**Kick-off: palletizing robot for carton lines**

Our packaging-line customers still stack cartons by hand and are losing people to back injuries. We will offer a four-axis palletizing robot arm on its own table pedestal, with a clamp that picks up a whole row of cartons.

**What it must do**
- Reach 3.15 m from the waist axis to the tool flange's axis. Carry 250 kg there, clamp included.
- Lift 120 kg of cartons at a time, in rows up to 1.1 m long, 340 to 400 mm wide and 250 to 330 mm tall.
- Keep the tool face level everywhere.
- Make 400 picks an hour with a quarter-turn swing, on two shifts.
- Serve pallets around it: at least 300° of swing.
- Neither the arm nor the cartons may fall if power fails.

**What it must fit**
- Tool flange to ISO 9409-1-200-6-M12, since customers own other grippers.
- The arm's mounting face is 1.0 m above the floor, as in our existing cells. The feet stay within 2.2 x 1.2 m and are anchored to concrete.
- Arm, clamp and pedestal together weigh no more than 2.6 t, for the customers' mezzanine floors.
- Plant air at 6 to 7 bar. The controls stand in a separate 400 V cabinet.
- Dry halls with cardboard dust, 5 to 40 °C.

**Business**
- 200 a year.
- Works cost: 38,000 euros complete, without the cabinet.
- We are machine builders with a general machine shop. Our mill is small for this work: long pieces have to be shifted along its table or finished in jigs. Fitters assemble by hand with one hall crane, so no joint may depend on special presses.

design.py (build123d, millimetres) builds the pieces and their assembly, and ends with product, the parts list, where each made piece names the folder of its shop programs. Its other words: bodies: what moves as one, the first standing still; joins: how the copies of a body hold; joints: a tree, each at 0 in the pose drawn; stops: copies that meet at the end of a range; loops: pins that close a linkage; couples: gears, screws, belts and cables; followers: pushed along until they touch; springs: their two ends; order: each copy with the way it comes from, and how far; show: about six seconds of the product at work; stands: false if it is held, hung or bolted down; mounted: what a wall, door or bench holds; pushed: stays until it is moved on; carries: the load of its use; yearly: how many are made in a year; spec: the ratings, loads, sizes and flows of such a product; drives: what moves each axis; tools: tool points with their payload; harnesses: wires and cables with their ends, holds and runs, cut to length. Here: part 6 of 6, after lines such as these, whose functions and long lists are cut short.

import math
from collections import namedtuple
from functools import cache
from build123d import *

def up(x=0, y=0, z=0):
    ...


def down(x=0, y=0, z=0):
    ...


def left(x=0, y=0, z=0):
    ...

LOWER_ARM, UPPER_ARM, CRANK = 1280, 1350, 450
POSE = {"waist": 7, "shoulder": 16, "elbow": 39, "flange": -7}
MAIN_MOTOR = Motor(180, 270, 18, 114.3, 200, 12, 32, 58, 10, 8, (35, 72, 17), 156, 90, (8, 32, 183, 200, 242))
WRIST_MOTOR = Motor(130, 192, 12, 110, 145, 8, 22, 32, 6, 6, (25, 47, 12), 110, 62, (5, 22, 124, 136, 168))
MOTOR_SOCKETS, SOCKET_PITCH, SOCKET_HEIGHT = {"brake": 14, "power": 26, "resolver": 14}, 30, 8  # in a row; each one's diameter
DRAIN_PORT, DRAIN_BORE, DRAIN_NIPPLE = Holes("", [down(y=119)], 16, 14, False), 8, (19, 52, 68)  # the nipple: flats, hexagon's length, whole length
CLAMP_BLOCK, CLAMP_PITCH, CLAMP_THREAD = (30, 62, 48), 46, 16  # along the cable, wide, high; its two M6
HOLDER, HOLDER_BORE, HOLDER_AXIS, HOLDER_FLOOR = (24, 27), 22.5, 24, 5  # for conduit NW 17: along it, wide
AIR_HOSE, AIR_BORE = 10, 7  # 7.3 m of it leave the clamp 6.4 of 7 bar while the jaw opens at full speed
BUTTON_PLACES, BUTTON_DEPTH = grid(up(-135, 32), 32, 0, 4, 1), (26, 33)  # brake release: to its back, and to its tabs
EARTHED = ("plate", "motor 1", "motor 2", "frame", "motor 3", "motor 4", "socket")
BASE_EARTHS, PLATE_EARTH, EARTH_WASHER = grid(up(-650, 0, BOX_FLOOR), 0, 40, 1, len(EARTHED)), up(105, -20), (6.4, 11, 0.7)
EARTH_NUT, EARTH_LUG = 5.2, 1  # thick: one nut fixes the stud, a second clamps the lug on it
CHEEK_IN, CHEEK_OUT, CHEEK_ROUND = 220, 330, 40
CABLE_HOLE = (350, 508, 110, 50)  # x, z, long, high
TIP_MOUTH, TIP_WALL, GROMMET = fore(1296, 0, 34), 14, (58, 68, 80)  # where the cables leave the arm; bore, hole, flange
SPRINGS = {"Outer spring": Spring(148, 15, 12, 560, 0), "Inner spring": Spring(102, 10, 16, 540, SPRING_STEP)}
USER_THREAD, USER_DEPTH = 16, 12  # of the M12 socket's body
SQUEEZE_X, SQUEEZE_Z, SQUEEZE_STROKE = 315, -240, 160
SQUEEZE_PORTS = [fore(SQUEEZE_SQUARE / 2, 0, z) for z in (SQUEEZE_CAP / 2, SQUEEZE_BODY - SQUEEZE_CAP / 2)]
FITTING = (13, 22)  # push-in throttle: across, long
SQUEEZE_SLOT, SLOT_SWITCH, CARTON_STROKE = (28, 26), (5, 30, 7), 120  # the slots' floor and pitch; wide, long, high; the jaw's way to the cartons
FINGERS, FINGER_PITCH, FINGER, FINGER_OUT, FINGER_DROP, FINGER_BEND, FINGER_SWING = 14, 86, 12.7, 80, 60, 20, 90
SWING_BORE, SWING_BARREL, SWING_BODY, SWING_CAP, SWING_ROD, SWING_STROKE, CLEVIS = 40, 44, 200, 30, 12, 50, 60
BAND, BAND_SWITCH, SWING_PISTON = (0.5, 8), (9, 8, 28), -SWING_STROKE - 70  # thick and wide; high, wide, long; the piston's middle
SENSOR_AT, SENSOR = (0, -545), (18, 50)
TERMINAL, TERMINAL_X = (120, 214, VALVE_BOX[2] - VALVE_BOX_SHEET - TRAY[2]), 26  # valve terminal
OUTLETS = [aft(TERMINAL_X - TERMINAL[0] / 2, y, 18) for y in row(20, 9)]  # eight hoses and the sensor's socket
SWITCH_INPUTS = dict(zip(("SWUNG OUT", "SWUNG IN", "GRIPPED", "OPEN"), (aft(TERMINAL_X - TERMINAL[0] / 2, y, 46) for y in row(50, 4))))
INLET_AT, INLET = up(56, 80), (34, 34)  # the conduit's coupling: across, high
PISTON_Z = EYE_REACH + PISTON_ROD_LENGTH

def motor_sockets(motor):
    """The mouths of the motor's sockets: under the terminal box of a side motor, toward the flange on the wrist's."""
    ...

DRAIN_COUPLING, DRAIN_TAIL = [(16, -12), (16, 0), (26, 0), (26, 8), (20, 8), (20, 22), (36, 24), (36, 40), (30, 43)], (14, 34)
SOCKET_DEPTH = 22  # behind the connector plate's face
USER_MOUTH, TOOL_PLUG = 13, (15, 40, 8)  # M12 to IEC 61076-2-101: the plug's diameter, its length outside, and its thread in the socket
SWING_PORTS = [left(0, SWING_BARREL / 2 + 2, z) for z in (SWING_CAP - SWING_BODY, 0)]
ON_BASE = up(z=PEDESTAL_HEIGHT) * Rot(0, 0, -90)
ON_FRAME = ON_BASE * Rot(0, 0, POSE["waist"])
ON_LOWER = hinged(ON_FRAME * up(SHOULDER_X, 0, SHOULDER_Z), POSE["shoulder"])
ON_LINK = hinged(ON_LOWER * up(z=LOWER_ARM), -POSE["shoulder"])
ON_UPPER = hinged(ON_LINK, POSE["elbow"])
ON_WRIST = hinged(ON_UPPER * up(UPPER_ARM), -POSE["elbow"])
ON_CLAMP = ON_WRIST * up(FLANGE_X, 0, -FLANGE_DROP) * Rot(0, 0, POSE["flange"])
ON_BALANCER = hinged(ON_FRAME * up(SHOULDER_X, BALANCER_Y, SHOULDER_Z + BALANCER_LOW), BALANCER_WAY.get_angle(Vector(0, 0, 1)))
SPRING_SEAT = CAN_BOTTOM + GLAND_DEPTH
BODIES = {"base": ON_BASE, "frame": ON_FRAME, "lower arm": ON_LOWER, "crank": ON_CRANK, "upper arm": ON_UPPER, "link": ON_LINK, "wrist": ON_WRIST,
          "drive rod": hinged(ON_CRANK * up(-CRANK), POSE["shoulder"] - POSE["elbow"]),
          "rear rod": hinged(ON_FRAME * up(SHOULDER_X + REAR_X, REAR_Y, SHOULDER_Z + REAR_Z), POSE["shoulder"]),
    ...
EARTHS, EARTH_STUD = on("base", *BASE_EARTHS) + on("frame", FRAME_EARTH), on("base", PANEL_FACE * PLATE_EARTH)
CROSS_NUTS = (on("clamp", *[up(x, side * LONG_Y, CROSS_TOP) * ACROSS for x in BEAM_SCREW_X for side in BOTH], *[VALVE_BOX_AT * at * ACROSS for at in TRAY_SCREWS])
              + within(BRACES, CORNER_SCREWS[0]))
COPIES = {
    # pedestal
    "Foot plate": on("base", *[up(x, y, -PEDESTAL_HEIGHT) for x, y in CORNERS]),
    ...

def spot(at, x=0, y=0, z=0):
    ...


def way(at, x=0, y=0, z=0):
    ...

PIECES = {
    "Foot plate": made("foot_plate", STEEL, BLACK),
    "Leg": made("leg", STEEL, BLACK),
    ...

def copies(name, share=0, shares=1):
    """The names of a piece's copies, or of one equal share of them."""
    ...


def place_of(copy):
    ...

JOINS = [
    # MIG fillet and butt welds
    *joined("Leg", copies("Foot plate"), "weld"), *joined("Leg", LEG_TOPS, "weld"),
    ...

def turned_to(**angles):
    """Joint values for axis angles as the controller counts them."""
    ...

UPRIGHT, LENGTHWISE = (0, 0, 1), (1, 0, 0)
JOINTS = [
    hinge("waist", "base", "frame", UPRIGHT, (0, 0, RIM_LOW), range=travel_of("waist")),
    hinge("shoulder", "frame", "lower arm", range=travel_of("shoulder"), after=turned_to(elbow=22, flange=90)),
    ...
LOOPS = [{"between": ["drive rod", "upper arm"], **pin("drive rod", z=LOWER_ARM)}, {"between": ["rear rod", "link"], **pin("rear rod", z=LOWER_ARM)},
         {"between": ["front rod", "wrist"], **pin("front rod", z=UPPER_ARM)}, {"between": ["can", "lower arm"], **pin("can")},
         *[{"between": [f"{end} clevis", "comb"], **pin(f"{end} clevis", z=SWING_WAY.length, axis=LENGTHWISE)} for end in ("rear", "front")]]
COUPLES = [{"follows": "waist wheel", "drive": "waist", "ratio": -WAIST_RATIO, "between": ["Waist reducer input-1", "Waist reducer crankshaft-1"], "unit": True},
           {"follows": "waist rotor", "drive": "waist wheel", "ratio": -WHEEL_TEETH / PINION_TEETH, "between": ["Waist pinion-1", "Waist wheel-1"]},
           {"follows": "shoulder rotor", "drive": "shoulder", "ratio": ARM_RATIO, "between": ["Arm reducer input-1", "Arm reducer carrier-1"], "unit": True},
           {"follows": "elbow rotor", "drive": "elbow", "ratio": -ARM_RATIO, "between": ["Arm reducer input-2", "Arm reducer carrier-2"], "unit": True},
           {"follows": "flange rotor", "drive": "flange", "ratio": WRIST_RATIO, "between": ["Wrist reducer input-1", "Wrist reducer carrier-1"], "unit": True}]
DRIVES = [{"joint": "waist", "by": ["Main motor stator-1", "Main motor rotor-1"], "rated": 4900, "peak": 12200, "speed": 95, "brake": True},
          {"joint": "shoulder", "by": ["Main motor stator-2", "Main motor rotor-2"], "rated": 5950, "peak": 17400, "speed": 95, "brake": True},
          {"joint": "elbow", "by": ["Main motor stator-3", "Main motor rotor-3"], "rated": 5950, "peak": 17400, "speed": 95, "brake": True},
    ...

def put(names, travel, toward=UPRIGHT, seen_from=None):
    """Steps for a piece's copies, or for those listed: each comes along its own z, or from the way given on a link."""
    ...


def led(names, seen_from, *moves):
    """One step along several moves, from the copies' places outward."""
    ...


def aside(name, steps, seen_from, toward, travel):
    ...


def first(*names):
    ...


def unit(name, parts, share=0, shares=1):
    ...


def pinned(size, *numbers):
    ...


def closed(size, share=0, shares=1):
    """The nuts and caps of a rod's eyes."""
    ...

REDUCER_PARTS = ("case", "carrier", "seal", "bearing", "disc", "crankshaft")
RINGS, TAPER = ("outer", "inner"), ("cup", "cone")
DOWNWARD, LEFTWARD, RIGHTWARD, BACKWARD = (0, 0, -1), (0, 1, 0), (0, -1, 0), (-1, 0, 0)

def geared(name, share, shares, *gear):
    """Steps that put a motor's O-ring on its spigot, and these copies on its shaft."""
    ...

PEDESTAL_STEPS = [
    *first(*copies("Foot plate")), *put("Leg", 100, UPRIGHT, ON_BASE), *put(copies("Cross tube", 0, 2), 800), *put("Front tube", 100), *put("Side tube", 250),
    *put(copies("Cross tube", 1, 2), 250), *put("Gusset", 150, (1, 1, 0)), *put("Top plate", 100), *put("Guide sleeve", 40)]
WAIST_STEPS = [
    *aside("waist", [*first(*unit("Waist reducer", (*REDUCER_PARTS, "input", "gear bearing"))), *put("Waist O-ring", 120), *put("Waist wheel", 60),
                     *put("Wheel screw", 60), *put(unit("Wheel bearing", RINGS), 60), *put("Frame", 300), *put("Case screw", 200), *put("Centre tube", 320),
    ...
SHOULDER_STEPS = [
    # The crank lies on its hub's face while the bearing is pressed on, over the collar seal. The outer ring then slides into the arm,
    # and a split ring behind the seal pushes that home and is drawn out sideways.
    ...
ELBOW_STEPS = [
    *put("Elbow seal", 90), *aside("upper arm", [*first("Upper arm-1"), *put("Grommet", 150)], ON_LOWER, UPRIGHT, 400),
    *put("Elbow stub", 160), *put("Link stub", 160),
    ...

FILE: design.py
WRIST_STEPS = [
    *aside("wrist", [*first("Wrist housing-1"), *put("Wrist seal", 80), *put("Wrist cover", 80, DOWNWARD), *put("Wrist O-ring", 30, DOWNWARD),
                     *put(unit("Wrist reducer", REDUCER_PARTS), 90, DOWNWARD), *put("Reducer screw", 90), *put("Wrist plug", 30),
                     *aside("wrist motor", geared("Wrist motor", 0, 1, "Wrist reducer input-1", "Wrist gear screw-1"), ON_WRIST, UPRIGHT, 560),
                     *put("Wrist motor screw", 560), *put("Turning disc", 40, DOWNWARD), *put("Disc screw", 80),
                     *put("Tool dowel", 40), *put("Wrist clamp", 30), *put("Cable guard", 20), *put("Guard screw", 60),
                     *aside("user bracket", [*first("User bracket-1"), *put("User socket", 30), *put("Air outlet", 40), *put("User nut", 30),
                                             *put(["Air nut-2"], 40)], ON_WRIST, UPRIGHT, 100),
                     *put("Guard nut", 30), *put("Conduit post", 30),
                     *put("Conduit holder", 30), *put("Holder screw", 70), *pinned("Large", 2), *put(copies("Blanking plug", 1, 3), 20)], ON_UPPER, LENGTHWISE, 300),
    *put("Wrist stub", 120),
    *[step for k in (1, 2) for step in (*put([f"Stub keeper-{k + 2}"], 300, DOWNWARD, ON_UPPER), *put([f"Wrist stub screw-{k}"], 100))],
    *put(unit("Wrist", TAPER), 70), *put("Wrist lock nut", 50), *put("Pivot cover", 30)]
LINKAGE_STEPS = [
    *aside("link", [*first("Link-1"), *put(unit("Link", TAPER), 80), *put("Link seal", 30, DOWNWARD), *put(["Blanking plug-2"], 20),
                    *pinned("Small", 2), *pinned("Large", 1),
                    *aside("front rod", [*first("Front rod-1"), *put("Large eye", 40, BACKWARD), *put(unit("Large bearing", RINGS), 60)], ON_LINK, LEFTWARD, 80),
                    *closed("Large", 0, 2)], ON_LINK, RIGHTWARD, 240),
    *put("Link lock nut", 50), *put("Link cover", 30), *closed("Large", 1, 2), *pinned("Small", 1, 3, 4),
    *aside("rear rod", [*first("Rear rod-1"), *put(copies("Small eye")[:2], 40, BACKWARD), *put(unit("Small bearing", RINGS, 0, 2), 60)], ON_LINK, RIGHTWARD, 80),
    *closed("Small", 0, 2),
    *aside("balancer", [*first("Piston rod-1"), *put(["Small eye-3"], 40, BACKWARD),
                        *aside("gland", [*first("Can gland-1"), *put("Rod bush", 50)], ON_BALANCER, UPRIGHT, 580),
                        *put("Inner spring", 540), *put("Outer spring", 540), *put("Piston", 80), *put("Piston screw", 80),
                        *aside("can", [*first("Balancer can-1"), *put("Can head", 30, BACKWARD)], ON_BALANCER, UPRIGHT, 600),
                        *put(unit("Small bearing", RINGS, 1, 2), 60)], ON_LINK, LEFTWARD, 120),
    *closed("Small", 1, 2), *put(copies("Blanking plug", 2, 3), 20)]


def threaded_on(name, numbers):
    """Copies that slide onto the finger shaft, the first from its rear end and the second from its front end."""
    return [step for number, toward in zip(numbers, (BACKWARD, LENGTHWISE)) for step in put([f"{name}-{number}"], 520, toward, ON_CLAMP)]


def drawn_in(number, arm, *moves):
    return [*led([f"Arm clamp-{number}"], arm, *moves), *put(copies("Arm clamp screw", number - 1, 4), 130)]


JAW_STEPS = [
    *first("Jaw plate-1"), *put("Jaw pad", 20, LEFTWARD), *put("Jaw rib", 30, RIGHTWARD), *put("Tie bar", 30, RIGHTWARD), *put("Tie post", 30, RIGHTWARD),
    *put("Post screw", 30), *put("Rib screw", 40), *put("Carton sensor", 40), *put(["Hose clamp-2"], 30), *put(copies("Hose clamp screw", 1, 2), 40),
    *aside("comb", [*first("Finger shaft-1"), *threaded_on("Hanger bush", (2, 3)), *threaded_on("Shaft hanger", (2, 3)), *threaded_on("Finger lever", (1, 2)),
                    *threaded_on("Hanger bush", (1, 4)), *threaded_on("Shaft hanger", (1, 4)), *threaded_on("Shaft collar", (1, 2)),
                    *put("Lever pin", 60), *put("Finger", 60, RIGHTWARD), *put("Finger screw", 30), *put("Collar screw", 30)], ON_CLAMP, RIGHTWARD, 100),
    *put("Hanger screw", 40), *put(unit("Finger", ("cylinder", "rod")), 60, DOWNWARD), *put("Clevis pin", 24),
    *put("Trunnion bracket", 20, LENGTHWISE), *put("Trunnion screw", 40), {"put": copies("Band switch"), "in_place": "opened"}]
CLAMP_STEPS = [
    *aside("clamp", [*first(*copies("Cross beam")), *put(copies("Slot nut")[:len(CROSS_NUTS)] + copies("Rail nut"), 600, LEFTWARD, ON_CLAMP), *put("Long beam", 50),
                     *put("Beam washer", 20), *put("Beam screw", 80), *put(copies("Slot nut")[len(CROSS_NUTS):], 1300, LENGTHWISE, ON_CLAMP),
                     *put("Corner bracket", 30, LENGTHWISE), *put("Corner screw", 40), *put("End cap", 30),
                     *aside("head", [*first("Flange adapter-1"), *put("Head plate", 40, DOWNWARD), *put("Neck screw", 60),
                                     *put(["Hose clamp-1"], 20), *put(copies("Hose clamp screw", 0, 2), 40)], ON_CLAMP, UPRIGHT, 60),
                     *put("Head screw", 45), *put("Rail", 30), *put("Rail screw", 50), *put("Carriage", 280, RIGHTWARD, ON_CLAMP),
                     *put("Saddle", 40, DOWNWARD), *put("Carriage screw", 40),
                     *put("Fixed plate", 40, LEFTWARD), *put("Fixed pad", 20, RIGHTWARD), *put(copies("Washer")[:-2], 20), *put("Slot screw", 40), *put("Plate screw", 40),
                     *put(unit("Squeeze", ("cylinder", "rod")), 520, DOWNWARD, ON_CLAMP), *put("Cylinder screw", 40), *put("Slot switch", 10),
                     *put(copies("Rod collar", 0, 2), 120),
                     *aside("jaw", JAW_STEPS, ON_CLAMP, RIGHTWARD, 160), *put("Saddle screw", 50),
                     *put(copies("Rod collar", 1, 2), 100, DOWNWARD), *put("Rod nut", 50),
                     *aside("valves", [*first("Valve tray-1"), *put("Valve terminal", 30), *put("Terminal screw", 30)], ON_CLAMP, UPRIGHT, 100),
                     *put(copies("Washer")[-2:], 20), *put("Tray screw", 40), *put("Valve hood", 130), *put("Hood screw", 30),
                     *put("Conduit coupling", 30)], ON_CLAMP, DOWNWARD, 80),
    *put("Tool screw", 750), *put("Tool plug", 20)]
BOX_STEPS = [
    *put("Standoff", 220), *put("Measurement board", 220), *put("Brake board", 220), *put("Board screw", 220),
    *put(copies("Earth lock washer")[:len(EARTHED)], 220), *put(copies("Earth screw")[:len(EARTHED)], 220), *put("Panel gasket", 30),
    *aside("connector plate", [*first("Connector plate-1"), *put("Power socket", 50), *put("Socket screw", 40), *put("Signal socket", 50), *put("Air inlet", 50),
                               *put("Release button", 50), *put("Housing nut", 40), *put("Socket nut", 40), *put("Panel nut", 40), *put(["Air nut-1"], 40),
                               *put("Earth stud", 30), *put(copies("Earth lock washer")[-1:], 30),
                               *put(["Earth nut-1"], 30), *put(["Earth nut-2"], 30)], ON_BASE, BACKWARD, 60),
    # a hand sets each of the arms' clamps from the opening next to it, and they are screwed fast from outside
    *drawn_in(1, ON_LOWER, (4, 18, 0), (0, 0, -440), (400, 0, 0)),
    *drawn_in(2, ON_LOWER, (4, 16, 0), (0, 0, 130), (-36, 0, 0), (0, 0, 190), (-122, 0, 0), (0, 0, 30), (0, -400, 0)),
    *drawn_in(4, ON_UPPER, (0, 200, 0)),
    *drawn_in(3, ON_UPPER, (0, 4, 0), (-110, 0, 16), (0, 0, -170), (0, -400, 0)),
    *put("Panel screw", 40), *put("Hatch gasket", 30), *put("Hatch cover", 30), *put("Hatch screw", 40)]

# ---------------------------------------------------------------- wiring

# The controller stands in a cabinet of its own; its cables end at the sockets of the base.
# Rails, each fused in the cabinet: 3 x 400 V from its four drive units (20 A for each of motors 1 to 3, 4.5 A for motor 4);
#   24 V 3 A for the brakes; 24 V 0.2 A for the measurement board, which makes its own 5 V and 3 V; 24 V 0.5 A for the clamp.
# Air at 7 bar. Without current the bistable valves stay as they are; under 5.5 bar the pressure switch stops the cell.
#   The controller heeds it only while jaw and fingers stand still, since the hose loses pressure while they move.
# Each motor has three plugs. Power, from the power socket: M23, 5 poles of 630 V 28 A and the leading earth contact, with U, V, W on 1, 2, 6
#   (motor 4: M17, 630 V 14 A, on 1, 2, 3). No protective conductor lies on an ordinary pin: the socket's own earth contact, the connector
#   plate, the frame and each motor have a screw each in the box's floor.
# Brake and thermistor: M12, from brake board J2 to J5; the release buttons on its J6. The thermistors lie in series.
# The brakes' current itself passes the two contactors of the stop chain; the buttons are live only while a key in the cabinet is turned.
# Resolver: M12, three twisted pairs, each in a screen that ends on the plug's shell, from measurement board J2 to J5;
#   RS-485 from its J1 to the first signal socket.
# The tool's twelve lines and its air run from the second signal socket and the air inlet to the bracket on the wrist. The clamp's own lead
#   goes on from there to the valve terminal, whose M8 inputs (1 plus, 3 minus, 4 signal) take the carton sensor and four cylinder switches.
# The centre tube alone, 0.33 m, would twist the trunk by 540 degrees a metre each way. So the trunk has no jacketed power cable: it is single
#   cores (good for 1100) and thin pairs (570), loose and greased in the waist and sleeved beyond. The hose twists over the 1.05 m between the clamps.
MOTORS = [*copies("Main motor housing"), "Wrist motor housing-1"]
AXES = range(1, 5)
PHASES = {1: (4, 12), 2: (4, 18), 3: (4, 14), 4: (1, 4.5)}  # mm2, and the amps that a full-load cycle draws on average


def end_on(copy, mouth, by, **more):
    at = place_of(copy) * mouth
    return {"on": copy, "by": by, "at": spot(at), "out": way(at, z=1), **more}


def behind(socket, by, plate="Connector plate-1", depth=SOCKET_DEPTH, **more):
    return {**end_on(socket, down(z=-depth), by, **more), "on": plate, "drawn": socket, "fitted_in_place": True}


def fitting(copy, port):
    return end_on(copy, port * up(z=FITTING[1]), "fitting")


def earth_lug(k, screw=None, nut=0):
    at = place_of(f"Earth lock washer-{k}")
    return {"on": screw or f"Earth screw-{k}", "by": "ring M6", "at": spot(at, z=EARTH_WASHER[2] + nut), "out": way(at, 1), "row": way(at, z=1)}


def clamped(copy, axis=CLAMP_BLOCK[2] / 2):
    return {"by": copy, "at": spot(place_of(copy), z=axis), "along": way(place_of(copy), 1)}


def breakout(link, at, along, **more):
    return {"at": spot(link, *at), "along": way(link, *along), **more}


def past(link, *points):
    return [spot(link, *point) for point in points]


def tied(*via, cover="sleeve"):
    return {"via": list(via), "cover": cover}


def hose(d, start, end):
    return {"kind": "black PU hose", "d": d, "from": start, "to": end}


def motor_wires(axis):
    motor, (size, amps) = f"motor {axis}", PHASES[axis]
    core, pins = f"{size} mm2 PTFE flex 600 V", "123" if axis == 4 else "126"
    brake = ((f"BRAKE{axis}", "brown", 0.7), ("GND", "white", 0.7), (f"PTC{axis - 1}", "blue", 0.01), (f"PTC{axis}", "black", 0.01))
    return [*[[f"{phase}{axis}", f"power.{4 * axis - 3 + k}", f"{motor} power.{pins[k]}", f"{core} {colour}", amps]
              for k, (phase, colour) in enumerate(zip("UVW", ("brown", "black", "grey")))],
            ["PE", f"earth {motor}.1", f"{motor} power.PE", f"{core} green-yellow"],
            *[[net, f"brake {axis}.{k}", f"{motor} brake.{k}", f"0.34 mm2 flex {colour}", load] for k, (net, colour, load) in enumerate(brake, 1)]]


def singles(start, end, nets):
    return [[net, f"{start}.{k}", f"{end}.{k}", f"0.25 mm2 flex {CORE_COLOURS[k - 1]}", 0.4] for k, net in enumerate(nets, 1)]


def pairs(start, end, amps, nets, first_pin=1):
    """Screened twisted pairs, pin to pin."""
    cores = [[net, str(k), str(k), CORE_COLOURS[k - 1], amps] for k, net in enumerate(nets, first_pin)]
    return [{"kind": "2x0.08 screened robot cable", "from": start, "to": end, "cores": cores[k:k + 2]} for k in range(0, len(cores), 2)]


def resolver_pairs(axis):
    return pairs(f"resolver {axis}", f"motor {axis} resolver", 0.02, (f"EXC{axis}A", f"EXC{axis}B", f"SIN{axis}_IN", "MID", f"COS{axis}_IN", "MID"))


def sensor_lead(signal):
    cores = (("+24V CLAMP", "1", "brown"), ("0V CLAMP", "3", "blue"), (signal, "4", "black"))
    return {"kind": "3x0.14 robot cable", "from": f"{signal} input", "to": f"{signal} sensor", "cores": [[net, k, k, colour, 0.03] for net, k, colour in cores]}


def switch_ends(signal, copy, lead):
    return {f"{signal} input": end_on("Valve terminal-1", SWITCH_INPUTS[signal] * up(z=FITTING[1]), "M8 3", keyed="label"),
            f"{signal} sensor": end_on(copy, lead, "lead")}


def motor_ends(axis):
    motor, power = (WRIST_MOTOR, "M17 4") if axis == 4 else (MAIN_MOTOR, "M23 6")
    plugs = {"power": power, "brake": "M12 4", "resolver": "M12 8"}
    return {f"motor {axis} {name}": end_on(MOTORS[axis - 1], mouth, plugs[name], keyed="axis label") for name, mouth in motor_sockets(motor).items()}


def to_motor(hold, axis, lengths, *points):
    """The three runs from a hold to a motor's plugs."""
    return [tied(hold, length, *points, f"motor {axis} {name}") for name, length in zip(MOTOR_SOCKETS, lengths)]


def pin_to_pin(kind, start, end, amps, *nets):
    return {"kind": kind, "from": start, "to": end, "cores": [[net, str(k + 1), str(k + 1), CORE_COLOURS[k], amps] for k, net in enumerate(nets)]}


CORE_COLOURS = ("brown", "blue", "white", "green", "pink", "yellow", "black", "grey", "red", "violet", "grey-pink", "red-blue")
TOOL_SUPPLY, TOOL_SIGNALS = ("+24V CLAMP", "0V CLAMP"), ("SQUEEZE", "LET GO", "FINGERS IN", "FINGERS OUT", "PRESSURE", "CARTON", *SWITCH_INPUTS)
ARM_HARNESS = {
    "name": "Arm", "after": "@connector plate",
    "ends": {"power": behind("Power socket-1", "heavy-duty 24", amps=40), "user": behind("Signal socket-2", "M23 12"),
             "air": end_on("Air inlet-1", down(z=-SOCKET_DEPTH), "fitting"),
             **{f"earth {name}": earth_lug(k) for k, name in enumerate(EARTHED, 1)},
             "frame earth": earth_lug(len(EARTHS)), "plate earth": earth_lug(len(EARTHS) + 1, "Earth stud-1", EARTH_NUT),
             "brake supply": {"board": "Brake board-1", "ref": "J1"},
             **{f"brake {axis}": {"board": "Brake board-1", "ref": f"J{axis + 1}", "keyed": "axis label"} for axis in AXES},
             **{f"resolver {axis}": {"board": "Measurement board-1", "ref": f"J{axis + 1}", "keyed": "axis label"} for axis in AXES},
             **{name: end for axis in AXES for name, end in motor_ends(axis).items()},
             "tool": behind("User socket-1", "M12 12", "User bracket-1", USER_DEPTH), "tool air": end_on("Air outlet-1", down(z=-SOCKET_DEPTH), "fitting")},
    "holds": {"base": clamped("Trunk clamp-1"), "frame": clamped("Trunk clamp-2"), "wrist": clamped("Wrist clamp-1"),
              **{name: {**clamped(copy), "after": copy} for name, copy in zip(("foot", "fork", "root", "tip"), copies("Arm clamp"))},
              **{f"motor {axis}": breakout(ON_FRAME, (330, 490 * side, 515), (0, side, 0.3), body="frame") for axis, side in ((2, 1), (3, -1))},
              "motor 4": breakout(ON_WRIST, (215, 165, -115), (0.6, 0.6, -0.5), body="wrist"),
              "brakes": breakout(ON_BASE, (-590, 105, 105), LEFTWARD), "resolvers": breakout(ON_BASE, (-590, -105, 115), RIGHTWARD)},
    "runs": [tied("power", 220, "base", cover="ties"), tied("user", 240, "base", cover="ties"), ["air", 240, "base"],
             ["power", 220, *past(ON_BASE, (-630, 50, 55), (-600, 100, 35)), "earth socket"], ["plate earth", 200, *past(ON_BASE, (-620, -155, 60)), "earth plate"],
             *[["base", length, f"earth {name}"] for name, length in zip(EARTHED[1:], (175, 155, 150, 155, 175))],
             tied("power", 250, *past(ON_BASE, (-650, 110, 95)), "brake supply", cover="ties"),
             ["base", 180, *past(ON_BASE, (-570, 30, 65)), "brakes"], ["base", 185, *past(ON_BASE, (-570, -30, 65)), "resolvers"],
             *[[board + "s", 130, f"{board} {axis}"] for board in ("brake", "resolver") for axis in AXES],
             ["base", 1050, *past(ON_BASE, (-300, 0, 44), (-140, 0, 44), (-40, 0, 80), (0, 0, 190)), *past(ON_FRAME, (-10, 0, 330), (0, 0, 460)), "frame"],
             ["frame", 330, *past(ON_FRAME, (190, -20, 590), (255, -60, 500)), "frame earth"],
             *to_motor("frame", 1, (290, 290, 315), *past(ON_FRAME, (150, 105, 655))),
             *[tied("frame", length, *past(ON_FRAME, (160, 22 + 15 * side, 605), (280, 130 * side, 525), (CABLE_HOLE[0], side * CHEEK_OUT, CABLE_HOLE[1] - 10)),
                    f"motor {axis}", cover="grey braid") for axis, side, length in ((2, 1, 670), (3, -1, 695))],
             *to_motor("motor 2", 2, (225, 210, 240)), *to_motor("motor 3", 3, (240, 210, 225)),
             tied("frame", 820, *past(ON_FRAME, (230, 20, 680)), *past(ON_LOWER, (30, 20, 0), (40, 10, 200)), "foot"),
             tied("foot", 435, "fork"),
             tied("fork", 1000, *past(ON_LOWER, (30, 0, 980), (-25, 5, 1110), (-20, 0, LOWER_ARM)), *past(ON_UPPER, (40, 0, 150), (200, 0, 222)), "root"),
             tied("root", 820, "tip"),
             tied("tip", 372, *past(ON_UPPER * TIP_MOUTH, (8, -10, 0)), *past(ON_WRIST, (20, 22, -45)), "wrist"),
             tied("wrist", 185, *past(ON_WRIST, (172, 100, -80)), "motor 4"), *to_motor("motor 4", 4, (290, 340, 290), *past(ON_WRIST, (300, 200, -120), (280, 130, -75))),
             ["wrist", 150, *past(ON_WRIST, (143, 0, -76)), "tool"], ["wrist", 172, *past(ON_WRIST, (156, 32, -83), (170, -5, -90), (171, -48, -82)), "tool air"]],
    "wires": [*(wire for axis in AXES for wire in motor_wires(axis)),
              *[["PE", start, f"earth {name}.1", "4 mm2 PTFE flex 600 V green-yellow"]
                for name, start in (("socket", "power.PE"), ("plate", "plate earth.1"), ("frame", "frame earth.1"))],
              *[[net, f"power.{16 + k}", f"brake supply.{k}", f"0.75 mm2 {colour}", 2.6]
                for k, (net, colour) in enumerate((("RELEASE", "red"), ("GND", "blue"), ("MANUAL", "orange")), 1)],
              *[[net, f"power.{18 + k}", f"brake supply.{k}", "0.5 mm2 white", 0.01] for k, net in enumerate(("PTC4", "PTC0"), 4)],
              *singles("user", "tool", TOOL_SUPPLY)],
    "cables": [*(pair for axis in AXES for pair in resolver_pairs(axis)), *pairs("user", "tool", 0.13, TOOL_SIGNALS, 3), hose(AIR_HOSE, "air", "tool air")],
}

TOOL_HARNESS = {
    "name": "Tool lead", "after": "Tool plug-1",
    "ends": {"plug": end_on("User socket-1", up(z=USER_MOUTH + TOOL_PLUG[1]), "M12 12", drawn="Tool plug-1"),
             "air": end_on("Air outlet-1", up(z=SOCKET_DEPTH), "fitting"),
             "valves": end_on("Valve terminal-1", INLET_AT * up(z=TERMINAL[2] + INLET[1]), "M23 12", drawn="Conduit coupling-1")},
    "holds": {"groove": breakout(ON_WRIST, (155, -95, 80), UPRIGHT, body="wrist"),
              "lever": clamped("Conduit holder-1", HOLDER_AXIS), "post": clamped("Conduit holder-2", HOLDER_AXIS)},
    "runs": [tied("plug", 73, "groove"), ["air", 97, "groove"], tied("groove", 145, *past(ON_WRIST, (156, -100, 165)), "lever"),
             # the arch is long enough to wind round the wrist over the flange's whole range; a cell that uses less has it shorter
             {"via": ["lever", 450, *past(ON_WRIST, (215, -105, 330), (228, -107, 450), (275, -112, 535)), "post",
                      1720, *past(ON_CLAMP, (330, -85, 690), (560, -70, 530), (750, -60, 330), (820, -10, 130), (680, 60, 20)), "valves"], "cover": "conduit 17"}],
    "wires": singles("plug", "valves", TOOL_SUPPLY + TOOL_SIGNALS),
    "cables": [hose(AIR_HOSE, "air", "valves")],
}
DRAIN_HARNESS = {
    "name": "Oil drain", "after": "Drain outlet-1",
    "ends": {"nipple": end_on("Drain nipple-1", up(z=DRAIN_NIPPLE[2]), "fitting"), "outlet": end_on("Drain outlet-1", down(z=-DRAIN_TAIL[1]), "fitting")},
    "runs": [["nipple", 260, *past(ON_BASE, (0, 200, 30)), "outlet"]],
    "cables": [{"kind": "black nitrile oil hose", "d": 12, "from": "nipple", "to": "outlet"}],
}
LINK_HARNESS = {
    "name": "Measurement link", "after": "@connector plate",
    "ends": {"socket": behind("Signal socket-1", "M23 12"), "board": {"board": "Measurement board-1", "ref": "J1"}},
    "runs": [["socket", 130, "board"]],
    "cables": [pin_to_pin("4x0.25 screened cable", "socket", "board", 0.1, "+24V", "GND", "RS485_A", "RS485_B")],
}
BUTTON_HARNESS = {
    "name": "Brake release", "after": "@connector plate",
    "ends": {"board": {"board": "Brake board-1", "ref": "J6"},
             **{f"button {axis}": end_on(f"Release button-{axis}", down(z=-BUTTON_DEPTH[1]), "solder", pitch=8, row=way(ON_BASE, *LEFTWARD)) for axis in AXES}},
    "holds": {"fan": breakout(ON_BASE, (-625, 195, 135), RIGHTWARD)},
    "runs": [tied("board", 150, "fan", cover="sleeve"), *[["fan", 55 + 25 * axis, f"button {axis}"] for axis in AXES]],
    "wires": [[net, f"board.{2 * axis - 2 + pole}", f"button {axis}.{pole}", f"0.34 mm2 {colour}", 0.7]
              for axis in AXES for pole, (net, colour) in enumerate((("+24V", "red"), (f"KEY{axis}", "white")), 1)],
}
SWING_ENDS = [(copy, port) for copy in copies("Finger cylinder") for port in SWING_PORTS]
BAND_LEAD = down((SWING_BARREL + BAND_SWITCH[0]) / 2, 0, -BAND_SWITCH[2] / 2)
JAW_SIGNALS = {"CARTON": (440, 250), "SWUNG OUT": (415, 395), "SWUNG IN": (430, 400)}  # free lengths before the head's clamp and after the jaw's
JAW_HARNESS = {
    "name": "Jaw", "after": "Tray screw-1",
    "ends": {**{f"valve {k}": fitting("Valve terminal-1", OUTLETS[k]) for k in range(4)}, **{f"port {k}": fitting(*end) for k, end in enumerate(SWING_ENDS)},
             "CARTON input": end_on("Valve terminal-1", OUTLETS[4] * up(z=FITTING[1]), "M8 3", keyed="label"),
             "CARTON sensor": end_on("Carton sensor-1", up(z=SENSOR[1]), "M8 3"),
             **switch_ends("SWUNG OUT", "Band switch-1", BAND_LEAD), **switch_ends("SWUNG IN", "Band switch-2", BAND_LEAD)},
    "holds": {"head": clamped("Hose clamp-1"), "jaw": clamped("Hose clamp-2")},
    "runs": [*[[f"valve {k}", 450 + 5 * k, "head"] for k in range(4)], *[[f"{signal} input", length, "head"] for signal, (length, _) in JAW_SIGNALS.items()],
             {"via": ["head", 425, *past(ON_CLAMP, (5, -240, -70), (-10, -320, -130), (0, -322, -240)), "jaw"], "cover": "spiral"},
             *[["jaw", length, f"port {k}"] for k, length in enumerate((475, 500) * 2)],
             *[["jaw", length, f"{signal} sensor"] for signal, (_, length) in JAW_SIGNALS.items()]],
    "cables": [*(hose(6, f"valve {k}", f"port {k}") for k in range(4)), *map(sensor_lead, JAW_SIGNALS)],
}
SWITCH_LEADS = [{"name": f"Jaw {signal.lower()}", "after": "Tray screw-1", "ends": switch_ends(signal, copy, left(0, SLOT_SWITCH[1] / 2, SLOT_SWITCH[2] - 2)),
                 "runs": [[f"{signal} input", length, f"{signal} sensor"]], "cables": [sensor_lead(signal)]}
                for signal, copy, length in zip(("OPEN", "GRIPPED"), copies("Slot switch"), (215, 195))]
SQUEEZE_ENDS = [(copy, port) for copy in copies("Squeeze cylinder") for port in SQUEEZE_PORTS]
SQUEEZE_HOSES = [{"name": f"Squeeze hose {k + 1}", "after": "Tray screw-1",
                  "ends": {"valve": fitting("Valve terminal-1", OUTLETS[outlet]), "port": fitting(*SQUEEZE_ENDS[k])},
                  "runs": [["valve", length, *past(ON_CLAMP, point), "port"]], "cables": [hose(8, "valve", "port")]}
                 for k, (outlet, length, point) in enumerate([(7, 780, (100, 90, -185)), (6, 775, (100, 20, -185)), (8, 420, (215, 105, -175)), (5, 395, (205, -10, -180))])]
HARNESSES = [ARM_HARNESS, TOOL_HARNESS, DRAIN_HARNESS, LINK_HARNESS, BUTTON_HARNESS, JAW_HARNESS, *SQUEEZE_HOSES, *SWITCH_LEADS]

product = {
    "name": "Four-axis palletizing robot with carton clamp",
    "yearly": 200,
    "pieces": PIECES,
    "bodies": {body: [f"{name}-{k + 1}" for name, places in COPIES.items() for k, (owner, _) in enumerate(places) if owner == body] for body in BODIES},
    "joins": JOINS,
    "joints": JOINTS,
    "loops": LOOPS,
    "couples": COUPLES,
    "followers": [{"joint": "stop pin", "between": ["Stop pin-1", "Base-1"], "pushed": True}],
    "drives": DRIVES,
    "stops": [{"joint": "squeeze", "at": end, "between": ["Squeeze rod-1", "Squeeze cylinder-1"]} for end in (0, SQUEEZE_STROKE)],
    "springs": [{"copy": f"{name}-1", "from": ["can", spot(BODIES["can"], z=SPRING_SEAT + spring.step)],
                 "to": ["piston", spot(ON_BALANCER, z=PISTON_Z - spring.step)]} for name, spring in SPRINGS.items()],
    "tools": [{"on": "Head plate-1", "at": spot(ON_CLAMP, z=-450), "payload_kg": 120}],
    # At 5.5 bar, where the pressure switch stops the cell, friction of 0.8 on the two pads holds 2900 N, 2.5 times the cartons' weight, without the fingers.
    "carries": [{"on": ["Fixed plate-1", "Jaw plate-1"], "newtons": 1180}],
    "harnesses": HARNESSES,
    "order": [*PEDESTAL_STEPS, *WAIST_STEPS, *SHOULDER_STEPS, *ELBOW_STEPS, *WRIST_STEPS, *LINKAGE_STEPS, *CLAMP_STEPS, *BOX_STEPS],
    "show": [{"move": turned_to(shoulder=46, elbow=62), "seconds": 0.9},
             # the fingers swing only while the row is more than 40 above what it stands on
             {"move": {"squeeze": CARTON_STROKE}, "seconds": 0.4}, {"move": turned_to(shoulder=44, elbow=60), "seconds": 0.2},
             {"move": {"fingers": FINGER_SWING}, "seconds": 0.4},
             {"move": turned_to(shoulder=8, elbow=16), "seconds": 0.9},
             {"move": turned_to(waist=95, flange=-95), "seconds": 1.5},
             {"move": turned_to(shoulder=54, elbow=36), "seconds": 0.9},
             {"move": {"fingers": 0}, "seconds": 0.4}, {"move": turned_to(shoulder=56, elbow=38), "seconds": 0.2},
             {"move": {"squeeze": 0}, "seconds": 0.4},
             {"move": turned_to(shoulder=22, elbow=14), "seconds": 0.7},
             {"move": turned_to(**POSE), "seconds": 1.5}],
    "stands": False,
    "mounted": copies("Foot plate"),
    "spec": {"grams": 2_330_000, "mates": [["Turning disc-1", "PCD 200"]],
             # past the inlet the air runs in hoses and bought valves and cylinders
             "flows": [{"of": "air", "bar": 7, "in": spot(place_of("Air inlet-1"), z=20), "out": spot(place_of("Air inlet-1"), z=2 - SOCKET_DEPTH), "bore": AIR_BORE}]},
}
